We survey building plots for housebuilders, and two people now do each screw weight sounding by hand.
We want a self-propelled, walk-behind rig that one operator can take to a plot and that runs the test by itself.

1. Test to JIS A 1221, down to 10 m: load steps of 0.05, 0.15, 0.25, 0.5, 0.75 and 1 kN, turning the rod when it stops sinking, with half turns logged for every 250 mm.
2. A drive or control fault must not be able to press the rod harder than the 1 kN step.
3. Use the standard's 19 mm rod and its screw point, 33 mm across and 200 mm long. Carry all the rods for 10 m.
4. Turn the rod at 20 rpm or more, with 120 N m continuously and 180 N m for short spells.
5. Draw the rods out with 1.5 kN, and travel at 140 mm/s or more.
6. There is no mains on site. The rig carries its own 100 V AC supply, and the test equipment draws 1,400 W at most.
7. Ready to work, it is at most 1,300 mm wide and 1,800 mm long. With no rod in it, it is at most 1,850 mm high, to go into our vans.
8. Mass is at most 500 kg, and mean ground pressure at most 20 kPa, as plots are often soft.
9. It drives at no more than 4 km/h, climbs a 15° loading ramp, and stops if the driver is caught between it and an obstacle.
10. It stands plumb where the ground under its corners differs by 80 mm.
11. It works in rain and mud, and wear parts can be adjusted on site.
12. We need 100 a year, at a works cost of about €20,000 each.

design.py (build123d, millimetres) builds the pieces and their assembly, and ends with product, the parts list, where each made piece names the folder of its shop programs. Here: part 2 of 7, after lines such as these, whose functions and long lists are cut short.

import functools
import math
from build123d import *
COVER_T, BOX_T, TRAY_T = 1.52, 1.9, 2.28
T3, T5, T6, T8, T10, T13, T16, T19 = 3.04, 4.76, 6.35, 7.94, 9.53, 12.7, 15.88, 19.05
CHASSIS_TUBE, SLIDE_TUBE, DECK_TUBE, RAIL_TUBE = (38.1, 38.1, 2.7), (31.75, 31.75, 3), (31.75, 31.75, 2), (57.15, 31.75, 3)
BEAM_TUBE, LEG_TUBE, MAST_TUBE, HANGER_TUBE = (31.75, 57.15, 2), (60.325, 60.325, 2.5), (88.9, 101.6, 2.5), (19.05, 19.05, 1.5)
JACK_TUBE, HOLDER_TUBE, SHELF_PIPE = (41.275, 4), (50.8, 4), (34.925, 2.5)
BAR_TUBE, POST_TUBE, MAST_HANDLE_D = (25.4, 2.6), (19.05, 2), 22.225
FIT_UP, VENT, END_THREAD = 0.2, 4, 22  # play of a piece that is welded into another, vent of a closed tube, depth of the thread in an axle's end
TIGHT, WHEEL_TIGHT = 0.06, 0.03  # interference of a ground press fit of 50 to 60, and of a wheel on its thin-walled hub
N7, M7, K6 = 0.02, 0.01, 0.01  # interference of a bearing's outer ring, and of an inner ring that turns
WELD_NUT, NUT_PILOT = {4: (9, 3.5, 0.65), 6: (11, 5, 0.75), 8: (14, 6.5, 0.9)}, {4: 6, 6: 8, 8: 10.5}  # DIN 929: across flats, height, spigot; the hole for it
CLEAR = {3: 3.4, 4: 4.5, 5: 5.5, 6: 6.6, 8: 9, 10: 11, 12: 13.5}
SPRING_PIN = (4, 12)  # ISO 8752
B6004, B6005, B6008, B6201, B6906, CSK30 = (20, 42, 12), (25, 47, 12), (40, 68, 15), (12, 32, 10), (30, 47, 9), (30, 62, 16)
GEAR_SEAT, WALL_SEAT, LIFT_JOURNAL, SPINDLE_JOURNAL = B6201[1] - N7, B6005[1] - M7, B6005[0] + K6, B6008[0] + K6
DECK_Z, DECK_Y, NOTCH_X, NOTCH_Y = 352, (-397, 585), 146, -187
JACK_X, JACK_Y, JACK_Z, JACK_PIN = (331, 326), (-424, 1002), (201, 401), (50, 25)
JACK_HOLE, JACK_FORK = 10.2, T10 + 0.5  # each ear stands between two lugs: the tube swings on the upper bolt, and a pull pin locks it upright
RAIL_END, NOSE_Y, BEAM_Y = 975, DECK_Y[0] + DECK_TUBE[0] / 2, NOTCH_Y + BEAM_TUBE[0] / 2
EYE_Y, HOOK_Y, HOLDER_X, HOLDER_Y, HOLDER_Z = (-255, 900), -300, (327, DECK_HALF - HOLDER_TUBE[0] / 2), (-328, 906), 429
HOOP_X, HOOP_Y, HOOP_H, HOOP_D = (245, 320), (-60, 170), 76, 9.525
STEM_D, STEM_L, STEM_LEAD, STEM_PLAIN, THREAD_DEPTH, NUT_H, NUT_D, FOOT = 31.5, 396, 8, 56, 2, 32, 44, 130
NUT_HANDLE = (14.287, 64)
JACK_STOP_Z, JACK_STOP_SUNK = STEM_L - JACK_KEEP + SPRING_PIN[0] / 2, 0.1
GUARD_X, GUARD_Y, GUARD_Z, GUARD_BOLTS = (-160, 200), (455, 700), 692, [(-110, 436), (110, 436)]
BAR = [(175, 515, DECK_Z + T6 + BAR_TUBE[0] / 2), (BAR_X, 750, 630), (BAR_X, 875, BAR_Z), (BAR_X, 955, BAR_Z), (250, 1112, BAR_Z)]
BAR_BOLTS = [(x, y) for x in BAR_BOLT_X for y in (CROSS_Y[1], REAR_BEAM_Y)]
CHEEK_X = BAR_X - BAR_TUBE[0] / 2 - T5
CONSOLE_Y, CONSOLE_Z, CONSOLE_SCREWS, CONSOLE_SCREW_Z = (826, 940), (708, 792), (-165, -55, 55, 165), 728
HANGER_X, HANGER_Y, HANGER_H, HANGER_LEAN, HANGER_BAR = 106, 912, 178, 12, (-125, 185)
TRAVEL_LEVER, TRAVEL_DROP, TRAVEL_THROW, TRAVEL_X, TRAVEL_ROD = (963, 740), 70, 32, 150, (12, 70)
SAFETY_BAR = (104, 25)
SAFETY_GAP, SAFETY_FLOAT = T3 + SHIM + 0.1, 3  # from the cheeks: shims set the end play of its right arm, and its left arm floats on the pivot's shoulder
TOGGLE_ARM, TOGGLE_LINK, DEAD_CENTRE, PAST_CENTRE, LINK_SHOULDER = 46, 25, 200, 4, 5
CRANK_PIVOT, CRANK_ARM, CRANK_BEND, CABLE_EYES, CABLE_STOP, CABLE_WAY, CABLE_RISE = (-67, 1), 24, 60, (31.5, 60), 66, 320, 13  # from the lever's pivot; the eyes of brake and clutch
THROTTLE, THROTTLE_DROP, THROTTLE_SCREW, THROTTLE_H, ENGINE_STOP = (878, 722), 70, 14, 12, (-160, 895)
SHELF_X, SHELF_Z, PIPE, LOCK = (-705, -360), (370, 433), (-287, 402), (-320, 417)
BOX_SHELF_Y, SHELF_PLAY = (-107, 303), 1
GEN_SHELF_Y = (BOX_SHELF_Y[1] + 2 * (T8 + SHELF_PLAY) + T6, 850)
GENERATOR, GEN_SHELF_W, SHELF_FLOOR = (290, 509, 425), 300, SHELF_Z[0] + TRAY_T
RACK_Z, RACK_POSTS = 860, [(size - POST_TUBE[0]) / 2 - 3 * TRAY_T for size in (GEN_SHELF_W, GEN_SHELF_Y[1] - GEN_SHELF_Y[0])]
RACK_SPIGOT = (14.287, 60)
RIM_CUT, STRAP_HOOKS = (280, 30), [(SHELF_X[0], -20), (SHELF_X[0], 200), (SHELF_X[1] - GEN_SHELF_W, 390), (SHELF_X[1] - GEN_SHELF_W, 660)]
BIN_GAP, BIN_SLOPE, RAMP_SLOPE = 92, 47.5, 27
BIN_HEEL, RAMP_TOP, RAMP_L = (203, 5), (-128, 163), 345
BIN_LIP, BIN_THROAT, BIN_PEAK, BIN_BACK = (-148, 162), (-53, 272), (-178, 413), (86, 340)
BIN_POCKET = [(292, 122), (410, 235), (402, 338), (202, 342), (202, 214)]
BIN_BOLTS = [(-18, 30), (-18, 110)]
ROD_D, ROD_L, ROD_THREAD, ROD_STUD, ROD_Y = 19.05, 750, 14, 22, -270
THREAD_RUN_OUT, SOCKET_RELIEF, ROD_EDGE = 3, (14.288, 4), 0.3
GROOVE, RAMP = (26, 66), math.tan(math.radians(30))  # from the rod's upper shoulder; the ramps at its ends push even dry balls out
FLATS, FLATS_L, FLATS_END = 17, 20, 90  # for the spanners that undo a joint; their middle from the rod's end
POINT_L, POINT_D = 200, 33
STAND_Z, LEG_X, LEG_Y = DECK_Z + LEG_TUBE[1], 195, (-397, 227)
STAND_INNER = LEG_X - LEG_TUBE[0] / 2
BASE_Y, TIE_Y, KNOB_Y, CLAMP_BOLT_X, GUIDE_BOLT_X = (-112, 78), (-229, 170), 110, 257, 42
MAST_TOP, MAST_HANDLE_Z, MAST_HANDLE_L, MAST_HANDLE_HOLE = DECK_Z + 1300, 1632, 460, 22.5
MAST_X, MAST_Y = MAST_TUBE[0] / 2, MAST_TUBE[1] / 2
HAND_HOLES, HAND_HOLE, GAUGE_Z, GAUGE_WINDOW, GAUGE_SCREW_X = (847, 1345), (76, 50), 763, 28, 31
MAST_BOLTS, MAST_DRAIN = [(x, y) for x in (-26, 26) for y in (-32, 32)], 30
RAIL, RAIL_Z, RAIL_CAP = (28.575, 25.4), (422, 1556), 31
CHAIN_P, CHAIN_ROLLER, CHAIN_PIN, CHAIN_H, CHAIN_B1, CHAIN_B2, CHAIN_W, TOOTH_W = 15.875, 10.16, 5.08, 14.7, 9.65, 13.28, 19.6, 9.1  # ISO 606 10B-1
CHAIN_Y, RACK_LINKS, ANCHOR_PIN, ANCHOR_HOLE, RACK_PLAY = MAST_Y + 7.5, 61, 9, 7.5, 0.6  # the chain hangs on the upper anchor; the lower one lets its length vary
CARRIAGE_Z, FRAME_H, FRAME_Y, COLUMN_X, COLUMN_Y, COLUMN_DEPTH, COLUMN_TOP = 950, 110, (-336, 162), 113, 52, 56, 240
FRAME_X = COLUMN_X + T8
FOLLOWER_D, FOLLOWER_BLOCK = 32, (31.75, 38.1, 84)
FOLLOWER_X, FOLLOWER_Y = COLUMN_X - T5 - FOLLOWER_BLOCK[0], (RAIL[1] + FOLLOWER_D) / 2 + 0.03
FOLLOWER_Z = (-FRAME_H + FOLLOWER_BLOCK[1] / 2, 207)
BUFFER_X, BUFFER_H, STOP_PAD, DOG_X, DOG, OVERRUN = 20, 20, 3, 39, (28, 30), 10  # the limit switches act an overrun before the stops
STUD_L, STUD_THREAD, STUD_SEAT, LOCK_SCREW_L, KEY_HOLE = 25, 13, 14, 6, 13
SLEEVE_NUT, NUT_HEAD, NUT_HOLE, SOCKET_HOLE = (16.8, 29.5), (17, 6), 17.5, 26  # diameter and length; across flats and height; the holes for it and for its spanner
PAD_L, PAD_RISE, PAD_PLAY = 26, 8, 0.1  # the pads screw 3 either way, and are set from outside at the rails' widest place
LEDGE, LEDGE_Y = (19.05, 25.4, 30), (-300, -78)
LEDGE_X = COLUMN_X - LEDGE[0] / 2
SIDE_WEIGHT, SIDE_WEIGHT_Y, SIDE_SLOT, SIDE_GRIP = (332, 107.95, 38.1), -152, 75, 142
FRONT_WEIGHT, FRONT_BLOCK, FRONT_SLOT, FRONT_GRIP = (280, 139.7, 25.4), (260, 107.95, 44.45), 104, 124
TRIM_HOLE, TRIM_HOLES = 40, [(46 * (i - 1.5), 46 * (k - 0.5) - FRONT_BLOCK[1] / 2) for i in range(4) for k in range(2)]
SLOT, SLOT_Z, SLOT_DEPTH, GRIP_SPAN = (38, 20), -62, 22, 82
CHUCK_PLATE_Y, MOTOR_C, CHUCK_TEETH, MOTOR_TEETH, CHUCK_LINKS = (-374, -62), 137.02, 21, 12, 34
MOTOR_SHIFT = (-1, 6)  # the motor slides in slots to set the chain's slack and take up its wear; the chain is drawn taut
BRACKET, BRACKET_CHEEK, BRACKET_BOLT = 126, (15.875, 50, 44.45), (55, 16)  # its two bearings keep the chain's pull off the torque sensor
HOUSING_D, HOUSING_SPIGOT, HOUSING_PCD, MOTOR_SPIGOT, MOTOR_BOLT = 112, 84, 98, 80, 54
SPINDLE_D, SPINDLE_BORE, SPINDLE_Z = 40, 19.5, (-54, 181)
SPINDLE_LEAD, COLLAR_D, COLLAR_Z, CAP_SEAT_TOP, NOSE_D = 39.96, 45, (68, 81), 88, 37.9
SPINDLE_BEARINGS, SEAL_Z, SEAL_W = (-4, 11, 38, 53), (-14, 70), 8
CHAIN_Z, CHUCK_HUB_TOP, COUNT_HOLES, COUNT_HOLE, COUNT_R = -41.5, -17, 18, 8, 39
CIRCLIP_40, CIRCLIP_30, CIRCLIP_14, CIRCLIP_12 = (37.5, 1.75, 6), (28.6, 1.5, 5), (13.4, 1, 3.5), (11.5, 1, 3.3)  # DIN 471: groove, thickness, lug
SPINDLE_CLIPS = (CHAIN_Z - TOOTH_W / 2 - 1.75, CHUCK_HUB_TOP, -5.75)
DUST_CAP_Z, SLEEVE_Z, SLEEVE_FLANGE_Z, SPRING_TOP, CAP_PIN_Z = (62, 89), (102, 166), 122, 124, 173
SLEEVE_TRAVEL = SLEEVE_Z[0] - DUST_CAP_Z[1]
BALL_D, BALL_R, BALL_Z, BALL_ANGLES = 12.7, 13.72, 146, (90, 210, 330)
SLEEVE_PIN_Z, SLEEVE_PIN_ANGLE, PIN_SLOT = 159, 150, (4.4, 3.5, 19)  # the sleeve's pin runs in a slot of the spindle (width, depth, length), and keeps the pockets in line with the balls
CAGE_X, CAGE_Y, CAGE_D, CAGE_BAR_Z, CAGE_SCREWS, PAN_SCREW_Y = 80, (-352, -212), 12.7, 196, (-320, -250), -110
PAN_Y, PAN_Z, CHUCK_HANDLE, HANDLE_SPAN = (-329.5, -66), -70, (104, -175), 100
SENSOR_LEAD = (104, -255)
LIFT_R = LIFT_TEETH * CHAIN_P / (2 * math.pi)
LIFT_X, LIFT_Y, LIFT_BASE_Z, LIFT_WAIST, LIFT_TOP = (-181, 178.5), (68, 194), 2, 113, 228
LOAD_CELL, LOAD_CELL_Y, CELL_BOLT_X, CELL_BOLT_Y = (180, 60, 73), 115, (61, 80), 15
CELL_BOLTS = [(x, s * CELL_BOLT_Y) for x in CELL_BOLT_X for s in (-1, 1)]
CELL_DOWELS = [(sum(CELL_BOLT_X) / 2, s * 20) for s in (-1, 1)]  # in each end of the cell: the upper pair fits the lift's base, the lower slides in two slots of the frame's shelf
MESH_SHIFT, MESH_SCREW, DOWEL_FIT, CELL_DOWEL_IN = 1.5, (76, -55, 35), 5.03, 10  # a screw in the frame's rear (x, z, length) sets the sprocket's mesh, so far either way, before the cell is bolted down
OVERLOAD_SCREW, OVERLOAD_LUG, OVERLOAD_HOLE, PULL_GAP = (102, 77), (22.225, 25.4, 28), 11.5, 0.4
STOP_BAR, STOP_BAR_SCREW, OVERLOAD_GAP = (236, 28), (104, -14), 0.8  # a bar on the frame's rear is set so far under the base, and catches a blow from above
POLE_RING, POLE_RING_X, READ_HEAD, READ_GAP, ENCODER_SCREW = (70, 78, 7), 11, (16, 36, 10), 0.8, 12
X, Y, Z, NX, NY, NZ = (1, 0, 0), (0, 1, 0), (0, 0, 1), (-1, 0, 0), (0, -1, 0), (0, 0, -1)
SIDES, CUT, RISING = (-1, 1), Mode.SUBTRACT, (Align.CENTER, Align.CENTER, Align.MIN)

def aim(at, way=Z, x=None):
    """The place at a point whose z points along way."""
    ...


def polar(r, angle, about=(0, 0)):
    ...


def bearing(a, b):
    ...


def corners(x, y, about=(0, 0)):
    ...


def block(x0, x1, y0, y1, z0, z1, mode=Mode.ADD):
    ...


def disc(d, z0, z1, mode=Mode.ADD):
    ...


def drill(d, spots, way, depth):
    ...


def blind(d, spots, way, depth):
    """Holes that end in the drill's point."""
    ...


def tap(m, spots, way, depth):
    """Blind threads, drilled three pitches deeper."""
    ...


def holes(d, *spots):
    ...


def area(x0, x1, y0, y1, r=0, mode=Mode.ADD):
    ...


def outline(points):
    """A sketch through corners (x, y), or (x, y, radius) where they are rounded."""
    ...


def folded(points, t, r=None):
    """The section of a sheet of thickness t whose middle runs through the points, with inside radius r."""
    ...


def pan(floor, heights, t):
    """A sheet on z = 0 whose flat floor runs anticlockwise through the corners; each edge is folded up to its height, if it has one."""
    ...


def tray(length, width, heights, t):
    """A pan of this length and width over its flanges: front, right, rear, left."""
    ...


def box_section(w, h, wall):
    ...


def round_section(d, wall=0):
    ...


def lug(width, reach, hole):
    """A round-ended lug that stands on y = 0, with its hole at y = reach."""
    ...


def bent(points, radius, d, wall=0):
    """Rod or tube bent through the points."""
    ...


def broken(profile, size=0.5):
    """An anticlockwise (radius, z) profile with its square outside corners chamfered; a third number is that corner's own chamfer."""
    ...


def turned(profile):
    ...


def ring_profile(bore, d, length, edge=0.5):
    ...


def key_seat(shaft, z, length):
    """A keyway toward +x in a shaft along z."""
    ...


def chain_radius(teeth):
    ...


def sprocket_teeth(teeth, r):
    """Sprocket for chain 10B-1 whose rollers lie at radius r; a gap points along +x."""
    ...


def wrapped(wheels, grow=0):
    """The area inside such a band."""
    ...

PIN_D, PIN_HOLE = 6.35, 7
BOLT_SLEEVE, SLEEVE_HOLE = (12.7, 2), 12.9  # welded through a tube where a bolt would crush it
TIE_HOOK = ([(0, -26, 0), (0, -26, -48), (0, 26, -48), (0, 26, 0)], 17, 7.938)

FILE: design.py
DECK_HOOP = ([(0, 0, 0), (0, 0, HOOP_H), (0, HOOP_Y[1] - HOOP_Y[0], HOOP_H), (0, HOOP_Y[1] - HOOP_Y[0], 0)], 20, HOOP_D)


def make_tie_hook():
    with BuildPart() as p:
        bent(*TIE_HOOK)
    return p.part


def make_deck_hoop():
    with BuildPart() as p:
        bent(*DECK_HOOP)
    return p.part


def make_holder_post():
    with BuildPart() as p:
        with BuildSketch():
            area(-12, 12, DECK_Z - HOLDER_Z, 0)
            holes(HOLDER_TUBE[0])
        extrude(amount=T10 / 2, both=True)
    return p.part


def make_holder_ring():
    with BuildPart() as p:
        extrude(round_section(*HOLDER_TUBE), 20, both=True)
        drill(NUT_PILOT[8], [(0, HOLDER_TUBE[0] / 2, 0)], NY, 2 * HOLDER_TUBE[1])
    return p.part


def make_jack_lug():
    with BuildPart() as p:
        extrude(lug(32, JACK_PIN[1], JACK_HOLE), T10 / 2, both=True)
    return p.part


def make_jack_rest():
    """The upright tube leans on it, as its weight hangs outside the upper bolt."""
    with BuildPart() as p:
        with BuildSketch():
            Rectangle(24, 24)
        extrude(amount=T6)
    return p.part


def make_jack_ear():
    with BuildPart() as p:
        extrude(lug(32, JACK_PIN[0] - JACK_TUBE[0] / 2, JACK_HOLE), T10 / 2, both=True)
    return p.part


def make_jack_tube():
    with BuildPart() as p:
        extrude(round_section(*JACK_TUBE), JACK_Z[1] - JACK_Z[0])
    return p.part


def thread_turn(section):
    """One turn of a right-handed groove of the jack's lead."""
    with BuildPart() as groove:
        with BuildLine() as path:
            Helix(STEM_LEAD, STEM_LEAD, STEM_D / 2)
        sweep(Plane.XZ * outline(section), path.line, is_frenet=True)
    return groove.part


STEM_ROOT, THREAD_TIP, NUT_TIP, FLANK = STEM_D / 2 - THREAD_DEPTH, 3.6, 3.5, math.tan(math.radians(15))
NUT_BORE, NUT_ROOT = 2 * STEM_ROOT + 0.6, STEM_D / 2 + 0.3
JACK_STEM = broken([(0, 0), (STEM_D / 2, 0), (STEM_D / 2, STEM_PLAIN - 16, 0), (STEM_ROOT - 0.2, STEM_PLAIN - 16), (STEM_ROOT - 0.2, STEM_PLAIN), (STEM_D / 2, STEM_PLAIN, 0),
                    (STEM_D / 2, STEM_L, 2.5), (0, STEM_L)])
JACK_NUT = ring_profile(NUT_BORE, NUT_D, NUT_H, 1)


def make_jack_stem():
    groove = thread_turn([(STEM_ROOT, -THREAD_TIP / 2), (STEM_ROOT + 3, -THREAD_TIP / 2 - 3 * FLANK), (STEM_ROOT + 3, THREAD_TIP / 2 + 3 * FLANK), (STEM_ROOT, THREAD_TIP / 2)])
    with BuildPart() as p:
        revolve(Rot(0, 0, 37) * (Plane.XZ * outline(JACK_STEM)), Axis.Z)
        with Locations(*[(0, 0, z) for z in range(STEM_PLAIN - STEM_LEAD, STEM_L + STEM_LEAD, STEM_LEAD)]):
            add(groove, mode=CUT)
        blind(SPRING_PIN[0], [(STEM_D / 2, 0, JACK_STOP_Z)], NX, SPRING_PIN[1] + JACK_STOP_SUNK)
    return p.part


def make_jack_nut():
    groove = thread_turn([(NUT_ROOT, -NUT_TIP / 2), (NUT_ROOT, NUT_TIP / 2), (NUT_ROOT - 3, NUT_TIP / 2 + 3 * FLANK), (NUT_ROOT - 3, -NUT_TIP / 2 - 3 * FLANK)])
    with BuildPart() as p:
        revolve(Rot(0, 0, 37) * (Plane.XZ * outline(JACK_NUT)), Axis.Z)
        with Locations(*[(0, 0, z - STEM_LEAD / 2) for z in range(0, NUT_H + STEM_LEAD, STEM_LEAD)]):
            add(groove, mode=CUT)
    return p.part


def make_nut_handle():
    with BuildPart() as p:
        disc(NUT_HANDLE[0], 0, NUT_HANDLE[1])
    return p.part


def make_jack_foot():
    with BuildPart() as p:
        with BuildSketch():
            RectangleRounded(FOOT, FOOT, 14)
            holes(12, *corners(45, 45))
        extrude(amount=T5)
    return p.part


# ======================================================================== handlebar and engine guard
HANDLEBAR = ([(s * x, y - BAR[0][1], z - BAR[0][2]) for s in SIDES for x, y, z in BAR[::s]], 52, *BAR_TUBE)


def make_handlebar():
    with BuildPart() as p:
        bent(*HANDLEBAR)
    return p.part


def make_handlebar_foot():
    with BuildPart() as p:
        with BuildSketch():
            area(-100, 100, -47, 58, 6)
            holes(CLEAR[8], *[(x, y - BAR[0][1]) for x, y in BAR_BOLTS])
        extrude(amount=T6)
    return p.part


def make_console_cheek():
    """Stands on the console's lower front edge."""
    depth, height = CONSOLE_Y[1] - CONSOLE_Y[0], CONSOLE_Z[1] - CONSOLE_Z[0]
    y, z = TRAVEL_LEVER[0] - CONSOLE_Y[0], TRAVEL_LEVER[1] - CONSOLE_Z[0]
    with BuildPart() as p:
        with BuildSketch():
            add(outline([(-4, 0, 3), (depth, 0, 20), (y + 14, z - 14, 10), (y + 14, z + 13, 10), (depth, z + 20, 5), (depth, height, 3), (24, height, 5), (-4, height - 28, 5)]))
            holes(CLEAR[5], *[(THROTTLE[0] - CONSOLE_Y[0] + s * THROTTLE_SCREW, THROTTLE[1] - CONSOLE_Z[0]) for s in SIDES])
            holes(8, (y, z), (y + CRANK_PIVOT[0], z + CRANK_PIVOT[1]))
        extrude(amount=T5 / 2, both=True)
    return p.part


def make_console_bar():
    with BuildPart() as p:
        with BuildSketch():
            Rectangle(2 * CHEEK_X, 28)
            holes(6, *[(x, 0) for x in CONSOLE_SCREWS])
        extrude(amount=T6)
    return p.part


def make_console():
    depth, height, t = CONSOLE_Y[1] - CONSOLE_Y[0], CONSOLE_Z[1] - CONSOLE_Z[0], T3
    with BuildPart() as p:
        extrude(Plane.YZ * folded([(t / 2, 0), (t / 2, height - 28), (28, height - t / 2), (depth, height - t / 2), (depth, height - 25)], t), CHEEK_X - 1, both=True)
        drill(CLEAR[6], [(x, 0, CONSOLE_SCREW_Z - CONSOLE_Z[0]) for x in CONSOLE_SCREWS], Y, t)
        drill(22.3, [(ENGINE_STOP[0], ENGINE_STOP[1] - CONSOLE_Y[0], height)], NZ, t)
    return p.part


def crank_angle(lifted):
    """Where the crank's short arm points when the travel lever is lifted so far."""
    pin = polar(TOGGLE_ARM, TOGGLE_REST + lifted)
    span = math.dist(CRANK_PIVOT, pin)
    return bearing(CRANK_PIVOT, pin) - math.degrees(math.acos((CRANK_ARM ** 2 + span ** 2 - TOGGLE_LINK ** 2) / (2 * CRANK_ARM * span)))


TOGGLE_REST = DEAD_CENTRE + PAST_CENTRE - TRAVEL_THROW
TOGGLE_PIN = polar(TOGGLE_ARM, TOGGLE_REST)
CRANK_REST = crank_angle(0)
CRANK_THROW = crank_angle(TRAVEL_THROW) - CRANK_REST
CRANK_PIN = polar(CRANK_ARM, CRANK_REST, CRANK_PIVOT)


def make_safety_bar():
    """Swings about z with the travel lever; the tail of its right arm is one half of the toggle."""
    (reach, width), tail = SAFETY_BAR, polar(TOGGLE_ARM, TOGGLE_REST + TRAVEL_DROP)
    left, right = [s * (CHEEK_X - gap - T5 / 2) for s, gap in zip(SIDES, (SAFETY_FLOAT, SAFETY_GAP))]
    with BuildPart() as p:
        extrude(Plane.XZ * folded([(0, left), (reach - T5 / 2, left), (reach - T5 / 2, right), (0, right)], T5, 5), width / 2, both=True)
        disc(width, left - T5 / 2, left + T5 / 2)
        extrude(Plane.XY.offset(right) * wrapped([((0, 0), width / 2), (tail, 9)]), T5 / 2, both=True)
        disc(10 + FIT_UP, -CHEEK_X, CHEEK_X, CUT)
        drill(6, [(*tail, 0)], Z, CHEEK_X)
        drill(8, [(reach, 0, TRAVEL_X)], NX, T5)
    return p.part


def make_toggle_link():
    with BuildPart() as p:
        with BuildSketch():
            SlotCenterPoint((TOGGLE_LINK / 2, 0), (0, 0), 16)
            holes(8, (0, 0), (TOGGLE_LINK, 0))
        extrude(amount=T5 / 2, both=True)
    return p.part


def make_cable_crank():  # the toggle pushes its short arm, and its long arm pulls the cables of brake and clutch
    eyes = [polar(r, -CRANK_BEND) for r in CABLE_EYES]
    with BuildPart() as p:
        with BuildSketch():
            add(wrapped([((0, 0), 11), ((CRANK_ARM, 0), 8)]))
            add(wrapped([((0, 0), 11), (eyes[1], 6)]))
            holes(10)
            holes(6, (CRANK_ARM, 0))
            holes(5, *eyes)
        extrude(amount=T6 / 2, both=True)
    return p.part


def on_quadrant(along, out):
    """A place on the quadrant, which is drawn in (y, -z): from the crank's pivot, along its cable arm at half travel and out toward the cables' stop."""
    y, z = polar(out, CABLE_WAY, polar(along, CABLE_WAY - 90, CRANK_PIVOT))
    return (y, -z)


def make_travel_quadrant():  # one slot ends the lever's travel, the other clears the crank's screw, and its flange stops the cables of clutch and brake
    near, far = CABLE_EYES[0] - 14, CABLE_EYES[1] + 12
    slots = [((0, 0), TOGGLE_ARM, -TOGGLE_REST - 0.15, 0.3 - TRAVEL_THROW, 6 + FIT_UP), (on_quadrant(0, 0), CRANK_ARM, -CRANK_REST, 2 - CRANK_THROW, 7)]
    with BuildPart() as p:
        pan([(-76, -20), (0, -20), (13, -12), (13, 2), on_quadrant(near, CABLE_STOP), on_quadrant(far, CABLE_STOP), on_quadrant(far, 0)], [0, 0, 0, 0, CABLE_RISE + 9, 0, 0], T3)
        with BuildSketch():
            with Locations((0, 0), on_quadrant(0, 0)):
                Circle(5 + FIT_UP / 2)
            for centre, r, start, angle, width in slots:
                with BuildLine(mode=Mode.PRIVATE) as way:
                    CenterArc(centre, r, start, angle)
                SlotArc(way.edge(), width)
        extrude(amount=T3, mode=CUT)
        drill(3.2, [(*on_quadrant(r, CABLE_STOP), CABLE_RISE) for r in CABLE_EYES], (*polar(1, -CABLE_WAY), 0), 3 * T3)
    return p.part


HANGER_L = HANGER_H / math.cos(math.radians(HANGER_LEAN))


def make_hanger_post():
    with BuildPart() as p:
        extrude(box_section(*HANGER_TUBE), HANGER_L, both=True)
        with Locations(Rot(-HANGER_LEAN, 0, 0)):
            Box(100, 100, HANGER_H, mode=Mode.INTERSECT)  # mitred ends
    return p.part


def make_hanger_bar():
    with BuildPart() as p:
        extrude(box_section(*HANGER_TUBE), HANGER_BAR[1] - HANGER_BAR[0])
    return p.part


def make_hanger_brace():
    with BuildPart() as p:
        extrude(box_section(*HANGER_TUBE), HANGER_X - HANGER_TUBE[0] / 2, both=True)
    return p.part


def make_hanger_tab():
    with BuildPart() as p:
        with BuildSketch():
            area(-20, 20, -14, 38, 6)
        extrude(amount=T3)
    return p.part


GUARD_H, GUARD_DEPTH, GUARD_HALF, BLANKET_T = GUARD_Z - DECK_Z, GUARD_Y[1] - GUARD_Y[0], (GUARD_X[1] - GUARD_X[0]) / 2, 3


def make_engine_guard():
    """Stands on the middle of its front wall's foot."""
    t = COVER_T
    with BuildPart() as p:
        extrude(Plane.YZ * folded([(-32, t / 2), (t / 2, t / 2), (t / 2, GUARD_H - t / 2), (GUARD_DEPTH, GUARD_H - t / 2), (GUARD_DEPTH, GUARD_H - 18)], t, 4), GUARD_HALF, both=True)
        drill(CLEAR[8], [(x - sum(GUARD_X) / 2, y - GUARD_Y[0], 0) for x, y in GUARD_BOLTS], Z, t)
    return p.part


def make_guard_rib():  # straddles the handlebar and carries the guard's roof
    t, roof, heel, bar = COVER_T, GUARD_H - COVER_T, DECK_Y[1] - GUARD_Y[0] - 4, BAR[0][1] - GUARD_Y[0]
    with BuildPart() as p:
        extrude(outline([(t, 0), (bar - 22, 0), (bar - 22, 42, 12), (bar + 22, 42, 12), (bar + 22, 0), (heel, 0), (heel, roof - 36, 20), (GUARD_DEPTH - 8, roof - 14, 5),
                         (GUARD_DEPTH - 8, roof), (t + 6, roof), (t, roof - 6)]), t / 2, both=True)
    return p.part


def make_guard_blanket():
    t = BLANKET_T
    with BuildPart() as p:
        extrude(Plane.YZ * folded([(-t / 2, 12), (-t / 2, GUARD_H + t / 2), (GUARD_DEPTH - 10, GUARD_H + t / 2)], t, 4 + COVER_T), GUARD_HALF, both=True)
    return p.part


# ======================================================================== shelves and rack
def make_box_shelf():
    with BuildPart() as p:
        tray(SHELF_X[1] - SHELF_X[0], BOX_SHELF_Y[1] - BOX_SHELF_Y[0], [SHELF_Z[1] - SHELF_Z[0]] * 4, TRAY_T)
        with BuildSketch(Plane.YZ):  # the outer rim is cut down in front of the control box
            area(-RIM_CUT[0] / 2, RIM_CUT[0] / 2, RIM_CUT[1], 100, 5)
        extrude(amount=SHELF_X[0], mode=CUT)
    return p.part


def make_generator_shelf():
    with BuildPart() as p:
        tray(GEN_SHELF_W, GEN_SHELF_Y[1] - GEN_SHELF_Y[0], [SHELF_Z[1] - SHELF_Z[0]] * 4, TRAY_T)
    return p.part


LOCK_HOLE, PIPE_H = (LOCK[0] - PIPE[0], LOCK[1] - PIPE[1]), PIPE[1] - DECK_Z


def make_shelf_arm():
    """Hangs on the pipe at its origin, and bears on the deck's edge with its heel."""
    with BuildPart() as p:
        with BuildSketch():
            add(outline([(-135, -22, 4), (-70, -22, 6), (-56, -PIPE_H), (-42, -PIPE_H), (-34, -27, 6), (27, -27, 20), (27, 28, 20), (-135, 28, 4)]))
            holes(SHELF_PIPE[0] + 0.5)
            holes(8, LOCK_HOLE)
        extrude(amount=T8 / 2, both=True)
    return p.part


def pipe_bracket(hole):
    with BuildPart() as p:
        with BuildSketch():
            add(outline([(-46, -PIPE_H), (28, -PIPE_H), (28, 31, 5), (-46, 31, 5)]))
            holes(hole)
            holes(CLEAR[8], LOCK_HOLE)
        extrude(amount=T6 / 2, both=True)
    return p.part


def make_pipe_end_bracket():
    return pipe_bracket(CLEAR[10])


def make_pipe_bracket():
    return pipe_bracket(SHELF_PIPE[0] + 0.5)


def make_shelf_pipe():
    with BuildPart() as p:
        extrude(round_section(*SHELF_PIPE), GEN_SHELF_Y[1] - BOX_SHELF_Y[0] + 30)
    return p.part


def make_pipe_plug():
    with BuildPart() as p:
        disc(SHELF_PIPE[0] - 2 * SHELF_PIPE[1] - FIT_UP, 0, T10)
        disc(10, 0, T10, CUT)
    return p.part


def make_rack_post():
    with BuildPart() as p:
        extrude(round_section(*POST_TUBE), RACK_Z - SHELF_FLOOR)
    return p.part


def make_rack_spigot():
    with BuildPart() as p:
        disc(RACK_SPIGOT[0], 0, RACK_SPIGOT[1])
    return p.part


STRAP_HOOK = ([(0, 0, 0), (0, 0, -38), (-26, 0, -38), (-26, 0, -20)], 9, 6.35)


def make_strap_hook():
    with BuildPart() as p:
        bent(*STRAP_HOOK)
    return p.part


def make_rack_frame():
    x, y = RACK_POSTS
    with BuildPart() as p:
        with BuildSketch():
            RectangleRounded(2 * x + 24, 2 * y + 24, 8)
            RectangleRounded(2 * x - 24, 2 * y - 24, 12, mode=CUT)
            holes(CLEAR[5], *corners(x, y))
        extrude(amount=T5)
    return p.part


def make_rack_tray():
    with BuildPart() as p:
        tray(2 * RACK_POSTS[0] + 24, 2 * RACK_POSTS[1] + 24, [30] * 4, COVER_T)
        drill(CLEAR[5], [(x, y, 0) for x, y in corners(*RACK_POSTS)], Z, COVER_T)
    return p.part


# ======================================================================== rod bin
BIN_TOE = polar(138, 90 - BIN_SLOPE, BIN_HEEL)
TROUGH_TOP, FRONT_FOOT, FRONT_TOP = polar(545, 180 - BIN_SLOPE, BIN_HEEL), (2, 3), (BIN_LIP[0] + 7, BIN_LIP[1] - 3)


def make_bin_side():
    with BuildPart() as p:
        extrude(outline([(0, 0), (BIN_HEEL[0] + 2, 0), (BIN_TOE[0] + 7, BIN_TOE[1]), *BIN_POCKET[:2], (*BIN_POCKET[2], 6), (*BIN_POCKET[3], 6), BIN_POCKET[4],
                         BIN_BACK, BIN_PEAK, BIN_THROAT, BIN_LIP]), TRAY_T)
    return p.part


def bin_wall(points):
    with BuildPart() as p:
        extrude(folded(points, TRAY_T), BIN_GAP)
    return p.part


def make_bin_trough():
    return bin_wall([TROUGH_TOP, BIN_HEEL, BIN_TOE])


def make_bin_back():
    return bin_wall([polar(2, 180 - BIN_SLOPE, BIN_TOE), polar(318, 180 - BIN_SLOPE, BIN_TOE)])


def make_bin_front():
    return bin_wall([FRONT_FOOT, FRONT_TOP])


def make_bin_ramp():
    return bin_wall([RAMP_TOP, polar(RAMP_L, -RAMP_SLOPE, RAMP_TOP)])


def make_bin_pocket():
    return bin_wall([(y - 4, z + k) for (y, z), k in zip(BIN_POCKET, (2, 2, -8))])


def make_bin_foot():
    with BuildPart() as p:
        with BuildSketch():
            area(-32, BIN_GAP + 2 * TRAY_T, -6, 212, 3)
            holes(CLEAR[8], *BIN_BOLTS)
            holes(12, (48, 90))  # drain
        extrude(amount=T5)
    return p.part


BIN_HOOK = ([(0, 0, 0), (0, 0, 18), (0, -50, 62), (0, -28, 86)], 9, 6.35)


def make_bin_hook():
    with BuildPart() as p:
        bent(*BIN_HOOK)
    return p.part


JACK_PAD = (120, 45, 130)


def make_jack_pad():
    with BuildPart() as p:
        Box(*JACK_PAD, align=RISING)
    return p.part


# ======================================================================== rod
GROOVE_R = BALL_R - 0.12
RUN_OUT = 2.5
FLUTE = [(GROOVE_R + RUN_OUT, ROD_L - GROOVE[0] + RUN_OUT / RAMP), (GROOVE_R, ROD_L - GROOVE[0]), (GROOVE_R, ROD_L - GROOVE[1]), (GROOVE_R + RUN_OUT, ROD_L - GROOVE[1] - RUN_OUT / RAMP)]
POINT_ROD_L = CARRIAGE_Z + BALL_Z + GROOVE[1] - ROD_L - POINT_L


def rod_profile(length):
    r = ROD_THREAD / 2
    return broken([(0, 0), (ROD_D / 2, 0), (ROD_D / 2, length, 0), (r, length), (r, length + ROD_STUD), (0, length + ROD_STUD)], ROD_EDGE)


def rod_socket():
    tap(ROD_THREAD, [(0, 0, 0)], Z, ROD_STUD + 4)
    blind(SOCKET_RELIEF[0], [(0, 0, 0)], Z, SOCKET_RELIEF[1])


def ball_tracks(path):
    """Cuts, for each of the chuck's balls, what it sweeps on the outer side of a path (radius, z) that turns left."""
    points = [Vector(r, 0, z) for r, z in path]
    with BuildSketch() as half:
        Circle(BALL_D / 2)
        area(-BALL_D, BALL_D, 0, BALL_D, mode=CUT)
    with BuildPart() as track:
        for a, b, c in zip(points, points[1:], [*points[2:], None]):
            extrude(Plane(a, Y, b - a) * half.sketch, (b - a).length)
            if c is not None:
                revolve(Plane(b, Y, b - a) * half.sketch, Axis(b, NY), (b - a).get_angle(c - b))
    with Locations(*[Rot(0, 0, a) for a in BALL_ANGLES]):
        add(track.part, mode=CUT)


def spanner_flats(*heights):
    with Locations(*[(s * (FLATS + ROD_D) / 2, 0, z) for s in SIDES for z in heights]):
        Box(ROD_D, ROD_D, FLATS_L, mode=CUT)

def make_point_rod():
    with BuildPart() as p:
        turned(rod_profile(POINT_ROD_L))
        rod_socket()
        spanner_flats(POINT_ROD_L - FLATS_END)
    return p.part


def make_rod():
    with BuildPart() as p:
        turned(rod_profile(ROD_L))
        rod_socket()
        ball_tracks(FLUTE)
        spanner_flats(FLATS_END, ROD_L - FLATS_END)
    return p.part


# ======================================================================== stand and mast
def make_stand_leg():
    with BuildPart() as p:
        extrude(box_section(*LEG_TUBE), LEG_Y[1] - LEG_Y[0])
        for d, y in ((PIN_HOLE, NOSE_Y), (CLEAR[8], NOSE_Y + 60), (SLEEVE_HOLE, KNOB_Y)):
            drill(d, [(0, -LEG_TUBE[1] / 2, y - LEG_Y[0])], Y, LEG_TUBE[1])
    return p.part


def make_leg_sleeve():
    with BuildPart() as p:
        extrude(round_section(*BOLT_SLEEVE), LEG_TUBE[1])
    return p.part


def make_stand_base():
    y0, y1 = BASE_Y[0] + T6 / 2, BASE_Y[1] - T6 / 2
    with BuildPart() as p:
        extrude(Plane.YZ * folded([(y0, -50), (y0, -T6 / 2), (y1, -T6 / 2), (y1, -50)], T6, 11), STAND_INNER, both=True)
        drill(CLEAR[10], [(x, y, 0) for x, y in MAST_BOLTS], NZ, T6)
        disc(MAST_DRAIN, -T6, 0, CUT)
    return p.part


def make_stand_tie():
    with BuildPart() as p:
        extrude(box_section(*DECK_TUBE), STAND_INNER, both=True)
        drill(SLEEVE_HOLE, [(0, -DECK_TUBE[1] / 2, s * GUIDE_BOLT_X) for s in SIDES], Y, DECK_TUBE[1])
    return p.part


def make_rod_guide():
    """Its origin lies on the rod."""
    tie = TIE_Y[0] - ROD_Y
    with BuildPart() as p:
        with BuildSketch():
            area(-62, 62, -28, tie + 14, 6)
            holes(POINT_D + 3)
            add(outline([(-11, 0), (-11, -18), (-24, -29), (24, -29), (11, -18), (11, 0)]), mode=CUT)
            holes(8, (-GUIDE_BOLT_X, tie), (GUIDE_BOLT_X, tie))
        extrude(amount=T8)
    return p.part


def make_leg_clamp():
    """Its origin lies on the deck under the eye pin."""
    x, z = (LEG_TUBE[0] + T5) / 2 + 0.5, LEG_TUBE[1] + T5 / 2
    with BuildPart() as p:
        extrude(Plane.XZ * folded([(-26, z), (x, z), (x, T5 / 2), (CLAMP_BOLT_X - LEG_X + 15, T5 / 2)], T5, 5), 15, both=True)
        drill(PIN_HOLE, [(0, 0, z + T5)], NZ, 2 * T5)
        drill(CLEAR[8], [(CLAMP_BOLT_X - LEG_X, 0, 0)], Z, T5)
    return p.part


def make_mast():
    with BuildPart() as p:
        extrude(box_section(*MAST_TUBE), MAST_TOP - TRAY_T - STAND_Z)
        with BuildSketch(Plane.XZ.offset(MAST_Y)):
            with Locations(*[(0, z - STAND_Z) for z in HAND_HOLES]):
                RectangleRounded(*HAND_HOLE, 8)
        extrude(amount=-MAST_TUBE[2], mode=CUT)
        drill(GAUGE_WINDOW, [(0, -MAST_Y, GAUGE_Z - STAND_Z)], Y, MAST_TUBE[2])
        drill(CLEAR[5], [(s * GAUGE_SCREW_X, -MAST_Y, GAUGE_Z - STAND_Z) for s in SIDES], Y, MAST_TUBE[2])
        drill(MAST_HANDLE_HOLE, [(-MAST_X, 0, MAST_HANDLE_Z - STAND_Z)], X, MAST_TUBE[0])
    return p.part


def make_mast_foot():
    w, h, wall = MAST_TUBE
    with BuildPart() as p:
        with BuildSketch():
            RectangleRounded(w - 2 * wall - FIT_UP, h - 2 * wall - FIT_UP, 4)
            holes(10, *MAST_BOLTS)
            holes(MAST_DRAIN)
        extrude(amount=T16)
    return p.part


def make_mast_cap():
    with BuildPart() as p:
        with BuildSketch():
            RectangleRounded(MAST_TUBE[0] - 2, MAST_TUBE[1] - 2, 4)
        extrude(amount=TRAY_T)
    return p.part


MAST_HANDLE = ring_profile(0, MAST_HANDLE_D, MAST_HANDLE_L, 1.5)


def make_mast_handle():
    with BuildPart() as p:
        turned(MAST_HANDLE)
    return p.part


def make_mast_rail():
    with BuildPart() as p:
        Box(*RAIL, RAIL_Z[1] - RAIL_Z[0], align=RISING)
    return p.part


def make_rail_end():
    with BuildPart() as p:
        Box(*RAIL, RAIL_CAP, align=RISING)
    return p.part


def make_chain_anchor():
    """Its origin lies on the chain's end pin; the shoulder of the upper one stops the carriage."""
    back = MAST_Y - CHAIN_Y
    with BuildPart() as p:
        with BuildSketch():
            add(outline([(back, -7), (7, -7, 5), (7, ANCHOR_PIN), (20, ANCHOR_PIN), (20, 40, 4), (back, 55)]))
            holes(ANCHOR_HOLE, (0, (ANCHOR_HOLE - CHAIN_PIN) / 2))
        extrude(amount=T13 / 2, both=True)
    return p.part


def make_limit_dog():
    with BuildPart() as p:
        with BuildSketch():
            RectangleRounded(*DOG, 2)
        extrude(amount=T6)
    return p.part


# ======================================================================== carriage frame and weights
STUD_Y = (-FOLLOWER_Y, FOLLOWER_Y)


def make_guide_column():
    """Its origin lies on the outside of its web, level with the frame's top."""
    y = COLUMN_Y - T5 / 2
    with BuildPart() as p:
        extrude(Plane.XY.offset(-FRAME_H) * folded([(-COLUMN_DEPTH, -y), (-T5 / 2, -y), (-T5 / 2, y), (-COLUMN_DEPTH, y)], T5, 5), FRAME_H + COLUMN_TOP)
        drill(KEY_HOLE, [(0, 0, z + PAD_RISE) for z in FOLLOWER_Z], NX, T5)  # the pads are set and locked through these
        drill(NUT_HOLE, [(0, y, z) for y in STUD_Y for z in FOLLOWER_Z], NX, T5)
    return p.part


def make_guide_cap():
    """Closes the top of one column; its origin lies on the mast's axis."""
    with BuildPart() as p:
        with BuildSketch():
            area(COLUMN_X - COLUMN_DEPTH, COLUMN_X, -COLUMN_Y, COLUMN_Y, 6)
            area(0, FOLLOWER_X + 1, -RAIL[1] / 2 - 7, RAIL[1] / 2 + 7, 3, CUT)
        extrude(amount=T5)
    return p.part


def make_follower_block():
    """Its origin lies in the middle of the face toward the rail; x points outward."""
    depth, height, length = FOLLOWER_BLOCK
    with BuildPart() as p:
        block(0, depth, -length / 2, length / 2, -height / 2, height / 2)
        drill(12, [(0, 0, PAD_RISE)], X, depth)
        drill(12, [(0, y, 0) for y in STUD_Y], X, depth)
        drill(NUT_HOLE, [(depth, y, 0) for y in STUD_Y], NX, depth - STUD_SEAT)
        tap(8, [(BUFFER_X, 0, -height / 2)], Z, 12)
    return p.part


NUT_NECK, NUT_CORNERS, NUT_THREAD = SLEEVE_NUT[1] - NUT_HEAD[1], 19.4, 14
FOLLOWER_NUT = broken([(0, 0), (SLEEVE_NUT[0] / 2, 0), (SLEEVE_NUT[0] / 2, NUT_NECK), (NUT_CORNERS / 2, NUT_NECK), (NUT_CORNERS / 2, SLEEVE_NUT[1], 1), (0, SLEEVE_NUT[1])], 0.3)


def make_follower_nut():
    """Tapped M12 x 1.5 at its foot."""
    with BuildPart() as p:
        turned(FOLLOWER_NUT)
        with BuildSketch(Plane.XY.offset(NUT_NECK)):
            Circle(NUT_CORNERS)
            RegularPolygon(NUT_HEAD[0] / 2, 6, major_radius=False, mode=CUT)
        extrude(amount=NUT_HEAD[1], mode=CUT)
        disc(12, 0, NUT_THREAD, CUT)
        disc(10.5, 0, SLEEVE_NUT[1], CUT)
    return p.part


PAD_X, PAD_SLOT = MAST_X + RAIL[0] + PAD_PLAY, (1.587, 2.5)
GUIDE_PAD = ring_profile(0, 12, PAD_L, 1)


def make_guide_pad():
    with BuildPart() as p:
        turned(GUIDE_PAD)
        block(-6, 6, -PAD_SLOT[0] / 2, PAD_SLOT[0] / 2, PAD_L - PAD_SLOT[1], PAD_L, CUT)
    return p.part


def make_frame_side():
    with BuildPart() as p:
        with BuildSketch():
            area(*FRAME_Y, -FRAME_H, 0)
            holes(8, *[(SIDE_WEIGHT_Y + s * SIDE_SLOT, SLOT_Z) for s in SIDES])
            holes(14, (0, FOLLOWER_Z[0] + PAD_RISE))
            holes(SOCKET_HOLE, *[(y, FOLLOWER_Z[0]) for y in STUD_Y])
            area(SIDE_WEIGHT_Y - 52, SIDE_WEIGHT_Y + 52, 26 - FRAME_H, -26, 15, CUT)  # behind the weight
        extrude(amount=T8 / 2, both=True)
    return p.part


def make_frame_front():
    with BuildPart() as p:
        with BuildSketch():
            area(-FRAME_X, FRAME_X, -FRAME_H, 0)
            holes(8, (-FRONT_SLOT, SLOT_Z), (FRONT_SLOT, SLOT_Z))
            area(-78, 78, 26 - FRAME_H, -26, 15, CUT)  # behind the weight
        extrude(amount=T8)
    return p.part


def make_frame_rear():
    with BuildPart() as p:
        with BuildSketch():
            area(-FRAME_X, FRAME_X, -FRAME_H, 0)
            area(-58, 58, -95, -40, 5, CUT)
            holes(8, MESH_SCREW[:2])
            holes(6, *[(s * STOP_BAR_SCREW[0], STOP_BAR_SCREW[1]) for s in SIDES])
        extrude(amount=T8)
    return p.part


def make_stop_bar():
    top = LIFT_BASE_Z - OVERLOAD_GAP
    with BuildPart() as p:
        with BuildSketch():
            area(-STOP_BAR[0] / 2, STOP_BAR[0] / 2, top - STOP_BAR[1], top, 2)
            holes(CLEAR[6], *[(s * STOP_BAR_SCREW[0], STOP_BAR_SCREW[1]) for s in SIDES])
        extrude(amount=T6)
    return p.part


def make_frame_shelf():
    with BuildPart() as p:
        with BuildSketch():
            area(-COLUMN_X, COLUMN_X, -30, FRAME_Y[1] - LOAD_CELL_Y)
            holes(OVERLOAD_FLANGE + 4, *[(s * OVERLOAD_SCREW[0], OVERLOAD_SCREW[1] - LOAD_CELL_Y) for s in SIDES])
            holes(14, *[(-x, y) for x, y in CELL_BOLTS])
            for width, spots in ((CLEAR[8], CELL_BOLTS), (DOWEL_FIT, CELL_DOWELS)):
                with Locations(*spots):
                    SlotCenterToCenter(2 * MESH_SHIFT, width, rotation=90, mode=CUT)
        extrude(amount=T13)
    return p.part


def make_overload_lug():
    """Its origin lies on top, on the face that is welded to the frame's side; x points outward."""
    depth, height, length = OVERLOAD_LUG
    with BuildPart() as p:
        block(-depth, 0, -length / 2, length / 2, -height, 0)
        drill(OVERLOAD_HOLE, [(OVERLOAD_SCREW[0] - COLUMN_X, 0, 0)], NZ, height)
    return p.part


def make_frame_ledge():
    with BuildPart() as p:
        block(-LEDGE[0] / 2, LEDGE[0] / 2, -LEDGE[1] / 2, LEDGE[1] / 2, -LEDGE[2], 0)
        disc(8, -LEDGE[2], 0, CUT)
    return p.part


def weight(size, pitch, slot_depth):
    """A length of flat bar that hangs from y = 0, with two slotted seats for its screws."""
    length, height, t = size
    with BuildPart() as p:
        block(-length / 2, length / 2, -height, 0, 0, t)
        drill(CLEAR[8], [(s * pitch, SLOT_Z, 0) for s in SIDES], Z, t)
        if slot_depth:
            with BuildSketch(Plane.XY.offset(t)):
                with Locations((-pitch, SLOT_Z), (pitch, SLOT_Z)):
                    SlotOverall(*SLOT, rotation=90)
            extrude(amount=-slot_depth, mode=CUT)
    return p.part


def make_side_weight():
    return weight(SIDE_WEIGHT, SIDE_SLOT, SLOT_DEPTH)


def make_front_weight():
    return weight(FRONT_WEIGHT, FRONT_SLOT, FRONT_WEIGHT[2])


def make_front_block():
    with BuildPart() as p:
        add(weight(FRONT_BLOCK, FRONT_SLOT, 0))
        drill(TRIM_HOLE, [(*q, 0) for q in TRIM_HOLES], Z, FRONT_BLOCK[2])
    return p.part


WEIGHT_HANDLE = ([(0, -GRIP_SPAN / 2, 0), (0, -GRIP_SPAN / 2, 34), (0, GRIP_SPAN / 2, 34), (0, GRIP_SPAN / 2, 0)], 14, 7.938)


def make_weight_handle():
    with BuildPart() as p:
        bent(*WEIGHT_HANDLE)
    return p.part


# ======================================================================== chuck unit; round pieces count their heights from the frame's top
HOUSING_SCREWS = [polar(HOUSING_PCD / 2, 45 + 90 * k) for k in range(4)]
HANDLE_SCREWS = [(s * CHUCK_HANDLE[0], CHUCK_HANDLE[1] + e * HANDLE_SPAN / 2) for s in SIDES for e in SIDES]


def make_chuck_plate():
    """Its origin lies on the rod."""
    with BuildPart() as p:
        with BuildSketch(Plane.XY.shift_origin((0, -ROD_Y, 0))):
            area(-FRAME_X + 1, FRAME_X - 1, *CHUCK_PLATE_Y, 10)
            holes(HOUSING_SPIGOT, (0, ROD_Y))
            middle, shift = (0, ROD_Y + MOTOR_C + sum(MOTOR_SHIFT) / 2), MOTOR_SHIFT[1] - MOTOR_SHIFT[0]
            with Locations(middle):
                SlotCenterToCenter(shift, MOTOR_SPIGOT + FIT_UP, rotation=90, mode=CUT)
            with Locations(*corners(MOTOR_BOLT, MOTOR_BOLT, middle)):
                SlotCenterToCenter(shift, CLEAR[8], rotation=90, mode=CUT)
            holes(CLEAR[6], *[(x, ROD_Y + y) for x, y in HOUSING_SCREWS], *HANDLE_SCREWS, *[(s * CAGE_X, y) for s in SIDES for y in CAGE_SCREWS])
            holes(CLEAR[8], *[(s * LEDGE_X, y) for s in SIDES for y in LEDGE_Y], SENSOR_LEAD)
            holes(6, (-CAGE_X, PAN_SCREW_Y), (CAGE_X, PAN_SCREW_Y))
        extrude(amount=T8)
    return p.part


BRACKET_SEAT, BRACKET_Z = B6906[1] - N7, -T10 - BRACKET_CHEEK[2]


def make_upper_bearing_plate():
    with BuildPart() as p:
        with BuildSketch():
            RectangleRounded(BRACKET, BRACKET, 8)
            for s in SIDES:
                area(-40, 40, s * 40, s * BRACKET, 12, CUT)
            holes(BRACKET_SEAT)
            holes(CLEAR[8], *corners(MOTOR_BOLT, MOTOR_BOLT))
            holes(8, *corners(*BRACKET_BOLT))
        extrude(amount=T10)
    return p.part


def make_lower_bearing_plate():
    with BuildPart() as p:
        with BuildSketch():
            RectangleRounded(BRACKET, 64, 8)
            holes(BRACKET_SEAT)
            holes(CLEAR[8], *corners(*BRACKET_BOLT))
        extrude(amount=T8)
    return p.part


def make_bracket_cheek():
    with BuildPart() as p:
        Box(*BRACKET_CHEEK, align=RISING)
        drill(CLEAR[8], [(0, s * BRACKET_BOLT[1], 0) for s in SIDES], Z, BRACKET_CHEEK[2])
    return p.part


HOUSING_R = (B6008[1] - N7) / 2
CHUCK_HOUSING = broken([(HOUSING_R, SEAL_Z[0]), (HOUSING_SPIGOT / 2 - 0.05, SEAL_Z[0]), (HOUSING_SPIGOT / 2 - 0.05, T8), (HOUSING_D / 2, T8), (HOUSING_D / 2, DUST_CAP_Z[0] - 1),
                        (50, DUST_CAP_Z[0] - 1), (50, SEAL_Z[1] + SEAL_W), (HOUSING_R, SEAL_Z[1] + SEAL_W), (HOUSING_R, SPINDLE_BEARINGS[2]), (31, SPINDLE_BEARINGS[2], 0.3),
                        (31, SPINDLE_BEARINGS[1] + B6008[2], 0.3), (HOUSING_R, SPINDLE_BEARINGS[1] + B6008[2])], 1)


def make_chuck_housing():
    with BuildPart() as p:
        turned(CHUCK_HOUSING)
        tap(6, [(x, y, T8) for x, y in HOUSING_SCREWS], Z, 14)
    return p.part


SPINDLE = broken([(SPINDLE_BORE / 2, SPINDLE_Z[0], 1), (SPINDLE_LEAD / 2, SPINDLE_Z[0], 1),
                  *[q for z, d in zip(SPINDLE_CLIPS, (SPINDLE_LEAD, SPINDLE_LEAD, SPINDLE_JOURNAL))
                    for q in ((SPINDLE_LEAD / 2, z - 0.05, 0), (CIRCLIP_40[0] / 2, z - 0.05), (CIRCLIP_40[0] / 2, z + 1.8), (d / 2, z + 1.8, 0))],
                  (SPINDLE_JOURNAL / 2, COLLAR_Z[0]), (COLLAR_D / 2, COLLAR_Z[0]), (COLLAR_D / 2, COLLAR_Z[1], 1), (SPINDLE_JOURNAL / 2, COLLAR_Z[1]), (SPINDLE_JOURNAL / 2, CAP_SEAT_TOP),
                  (NOSE_D / 2, CAP_SEAT_TOP), (NOSE_D / 2, SPINDLE_Z[1], 1), (SPINDLE_BORE / 2, SPINDLE_Z[1], 1)])
SPINDLE_KEY, BALL_HOLE, BALL_SEAT, BALL_HOLE_DEPTH, BALL_SEAT_DEPTH, CAP_PIN_HOLE = (-31.5, 20), 12.9, 11.5, 8.7, 13, (5.2, 4.8)
SPINDLE_SPACER = ring_profile(40.2, 48, SPINDLE_BEARINGS[2] - SPINDLE_BEARINGS[1] - B6008[2], 0.3)


def make_spindle():
    with BuildPart() as p:
        turned(SPINDLE)
        key_seat(SPINDLE_D, *SPINDLE_KEY)
        for a in BALL_ANGLES:
            mouth, inward = (*polar(NOSE_D / 2, a), BALL_Z), (*polar(-1, a), 0)
            blind(BALL_HOLE, [mouth], inward, BALL_HOLE_DEPTH)
            drill(BALL_SEAT, [mouth], inward, BALL_SEAT_DEPTH)
        blind(CAP_PIN_HOLE[0], [(NOSE_D / 2, 0, CAP_PIN_Z)], NX, CAP_PIN_HOLE[1])
        with BuildSketch(aim((*polar(NOSE_D / 2, SLEEVE_PIN_ANGLE), SLEEVE_PIN_Z - SLEEVE_TRAVEL / 2), (*polar(1, SLEEVE_PIN_ANGLE), 0), Z)):
            SlotOverall(PIN_SLOT[2], PIN_SLOT[0])
        extrude(amount=-PIN_SLOT[1], mode=CUT)
    return p.part


def make_spindle_spacer():
    with BuildPart() as p:
        turned(SPINDLE_SPACER)
    return p.part


DUST_CAP = broken([(52, DUST_CAP_Z[0]), (59, DUST_CAP_Z[0]), (59, DUST_CAP_Z[1], 8), (SPINDLE_D / 2 - 0.025, DUST_CAP_Z[1]), (SPINDLE_D / 2 - 0.025, COLLAR_Z[1], 0.3),
                   (50, COLLAR_Z[1]), (52, COLLAR_Z[1] - 2)])
SLEEVE_BORE, SLEEVE_D, SLEEVE_SEAT, SLEEVE_STEP, SLEEVE_BUSH = 38, 56, 62, 133, (45, 30)
RACEWAY_D, RACEWAY_Z, POCKET_R, POCKET_Z = 13, 139, 16.5, 156
POCKET = [(GROOVE_R, POCKET_Z - (POCKET_R - GROOVE_R) / RAMP), (POCKET_R, POCKET_Z), (POCKET_R, SLEEVE_Z[1] + 1)]
RELEASE_SLEEVE = broken([(27, SLEEVE_Z[0]), (34, SLEEVE_Z[0]), (34, SLEEVE_FLANGE_Z), ((SLEEVE_SEAT + TIGHT) / 2, SLEEVE_FLANGE_Z), ((SLEEVE_SEAT + TIGHT) / 2, SLEEVE_STEP), (SLEEVE_D / 2, SLEEVE_STEP),
                         (SLEEVE_D / 2, SLEEVE_Z[1]), (SLEEVE_BORE / 2, SLEEVE_Z[1]), (SLEEVE_BORE / 2, SLEEVE_STEP), (SLEEVE_BUSH[0] / 2, SLEEVE_STEP), (SLEEVE_BUSH[0] / 2, SPRING_TOP), (27, SPRING_TOP)])
SLEEVE_FLANGE = ring_profile(SLEEVE_SEAT, 127, T5, 0)
SPINDLE_CAP = broken([(SLEEVE_BORE / 2 + 0.05, SLEEVE_Z[1]), (27, SLEEVE_Z[1]), (27, CAP_PIN_Z - 2, 0), (24.5, CAP_PIN_Z - 2), (24.5, CAP_PIN_Z + 2), (27, CAP_PIN_Z + 2, 0),
                      (27, SPINDLE_Z[1], 2.5), (SLEEVE_BORE / 2 + 0.05, SPINDLE_Z[1])])
SPRING = {"wire": 3, "outer": 52, "active_coils": 3, "free_length": 48, "fitted_length": SPRING_TOP - DUST_CAP_Z[1]}


def make_dust_cap():
    with BuildPart() as p:
        turned(DUST_CAP)
    return p.part


def make_release_sleeve():
    with BuildPart() as p:
        turned(RELEASE_SLEEVE)
        drill(RACEWAY_D, [(*polar(GROOVE_R, a), RACEWAY_Z) for a in BALL_ANGLES], Z, SLEEVE_Z[1] - RACEWAY_Z)
        ball_tracks(POCKET)
        drill(SPRING_PIN[0], [(0, 0, SLEEVE_PIN_Z)], (*polar(1, SLEEVE_PIN_ANGLE), 0), SLEEVE_D / 2)
    return p.part


def make_sleeve_flange():
    with BuildPart() as p:
        turned(SLEEVE_FLANGE)
    return p.part


def make_spindle_cap():
    with BuildPart() as p:
        turned(SPINDLE_CAP)
        drill(CAP_PIN_HOLE[0], [(28, 0, CAP_PIN_Z)], NX, 10)
    return p.part


def make_sleeve_spring():
    with BuildPart() as p:
        extrude(round_section(SPRING["outer"], SPRING["wire"]), SPRING["fitted_length"])
    return p.part


def tooth_rim(r):
    """The turned rim of a sprocket for rollers at radius r: its teeth narrow toward their tips."""
    return [(r - 1, -TOOTH_W / 2), (r + 4.8, 1.5 - TOOTH_W / 2), (r + 4.8, TOOTH_W / 2 - 1.5), (r - 1, TOOTH_W / 2)]


CLUTCH_Z, CLUTCH_SEAT, SPROCKET_BORE = (-28, -12), CSK30[1] - TIGHT, SPINDLE_D + 0.06  # the one-way clutches are pressed in
CHUCK_SPROCKET = broken([(SPROCKET_BORE / 2, -TOOTH_W / 2), *tooth_rim(chain_radius(CHUCK_TEETH)), (30, TOOTH_W / 2), (30, CHUCK_HUB_TOP - CHAIN_Z), (SPROCKET_BORE / 2, CHUCK_HUB_TOP - CHAIN_Z)], 0.3)
MOTOR_SPROCKET = broken([(15.04, -TOOTH_W / 2), *tooth_rim(chain_radius(MOTOR_TEETH))[:2], (chain_radius(MOTOR_TEETH) + 4.8, TOOTH_W / 2, 0), (22, TOOTH_W / 2), (22, 10.5), (37, 10.5, 0),
                         (37, CLUTCH_Z[1] - CHAIN_Z), (CLUTCH_SEAT / 2, CLUTCH_Z[1] - CHAIN_Z), (CLUTCH_SEAT / 2, CLUTCH_Z[0] - CHAIN_Z), (25, CLUTCH_Z[0] - CHAIN_Z, 0),
                         (25, CLUTCH_Z[0] - CHAIN_Z - 0.5), (15.04, CLUTCH_Z[0] - CHAIN_Z - 0.5)])
LIFT_HUB_R, LIFT_HUB_END, POLE_SEAT = 38, POLE_RING_X + POLE_RING[2], POLE_RING[0] + 0.03
LIFT_SPROCKET = broken([(CLUTCH_SEAT / 2, -CSK30[2]), (LIFT_HUB_R, -CSK30[2]), (LIFT_HUB_R, -TOOTH_W / 2), *tooth_rim(LIFT_R), (LIFT_HUB_R, TOOTH_W / 2), (LIFT_HUB_R, POLE_RING_X),
                        (POLE_SEAT / 2, POLE_RING_X), (POLE_SEAT / 2, LIFT_HUB_END), (28, LIFT_HUB_END), (28, CSK30[2]), (CLUTCH_SEAT / 2, CSK30[2])])


def cut_teeth(teeth, r):
    with BuildSketch() as gaps:
        Circle(r + 10)
        add(sprocket_teeth(teeth, r), mode=CUT)
    extrude(gaps.sketch, TOOTH_W / 2 + 1, both=True, mode=CUT)
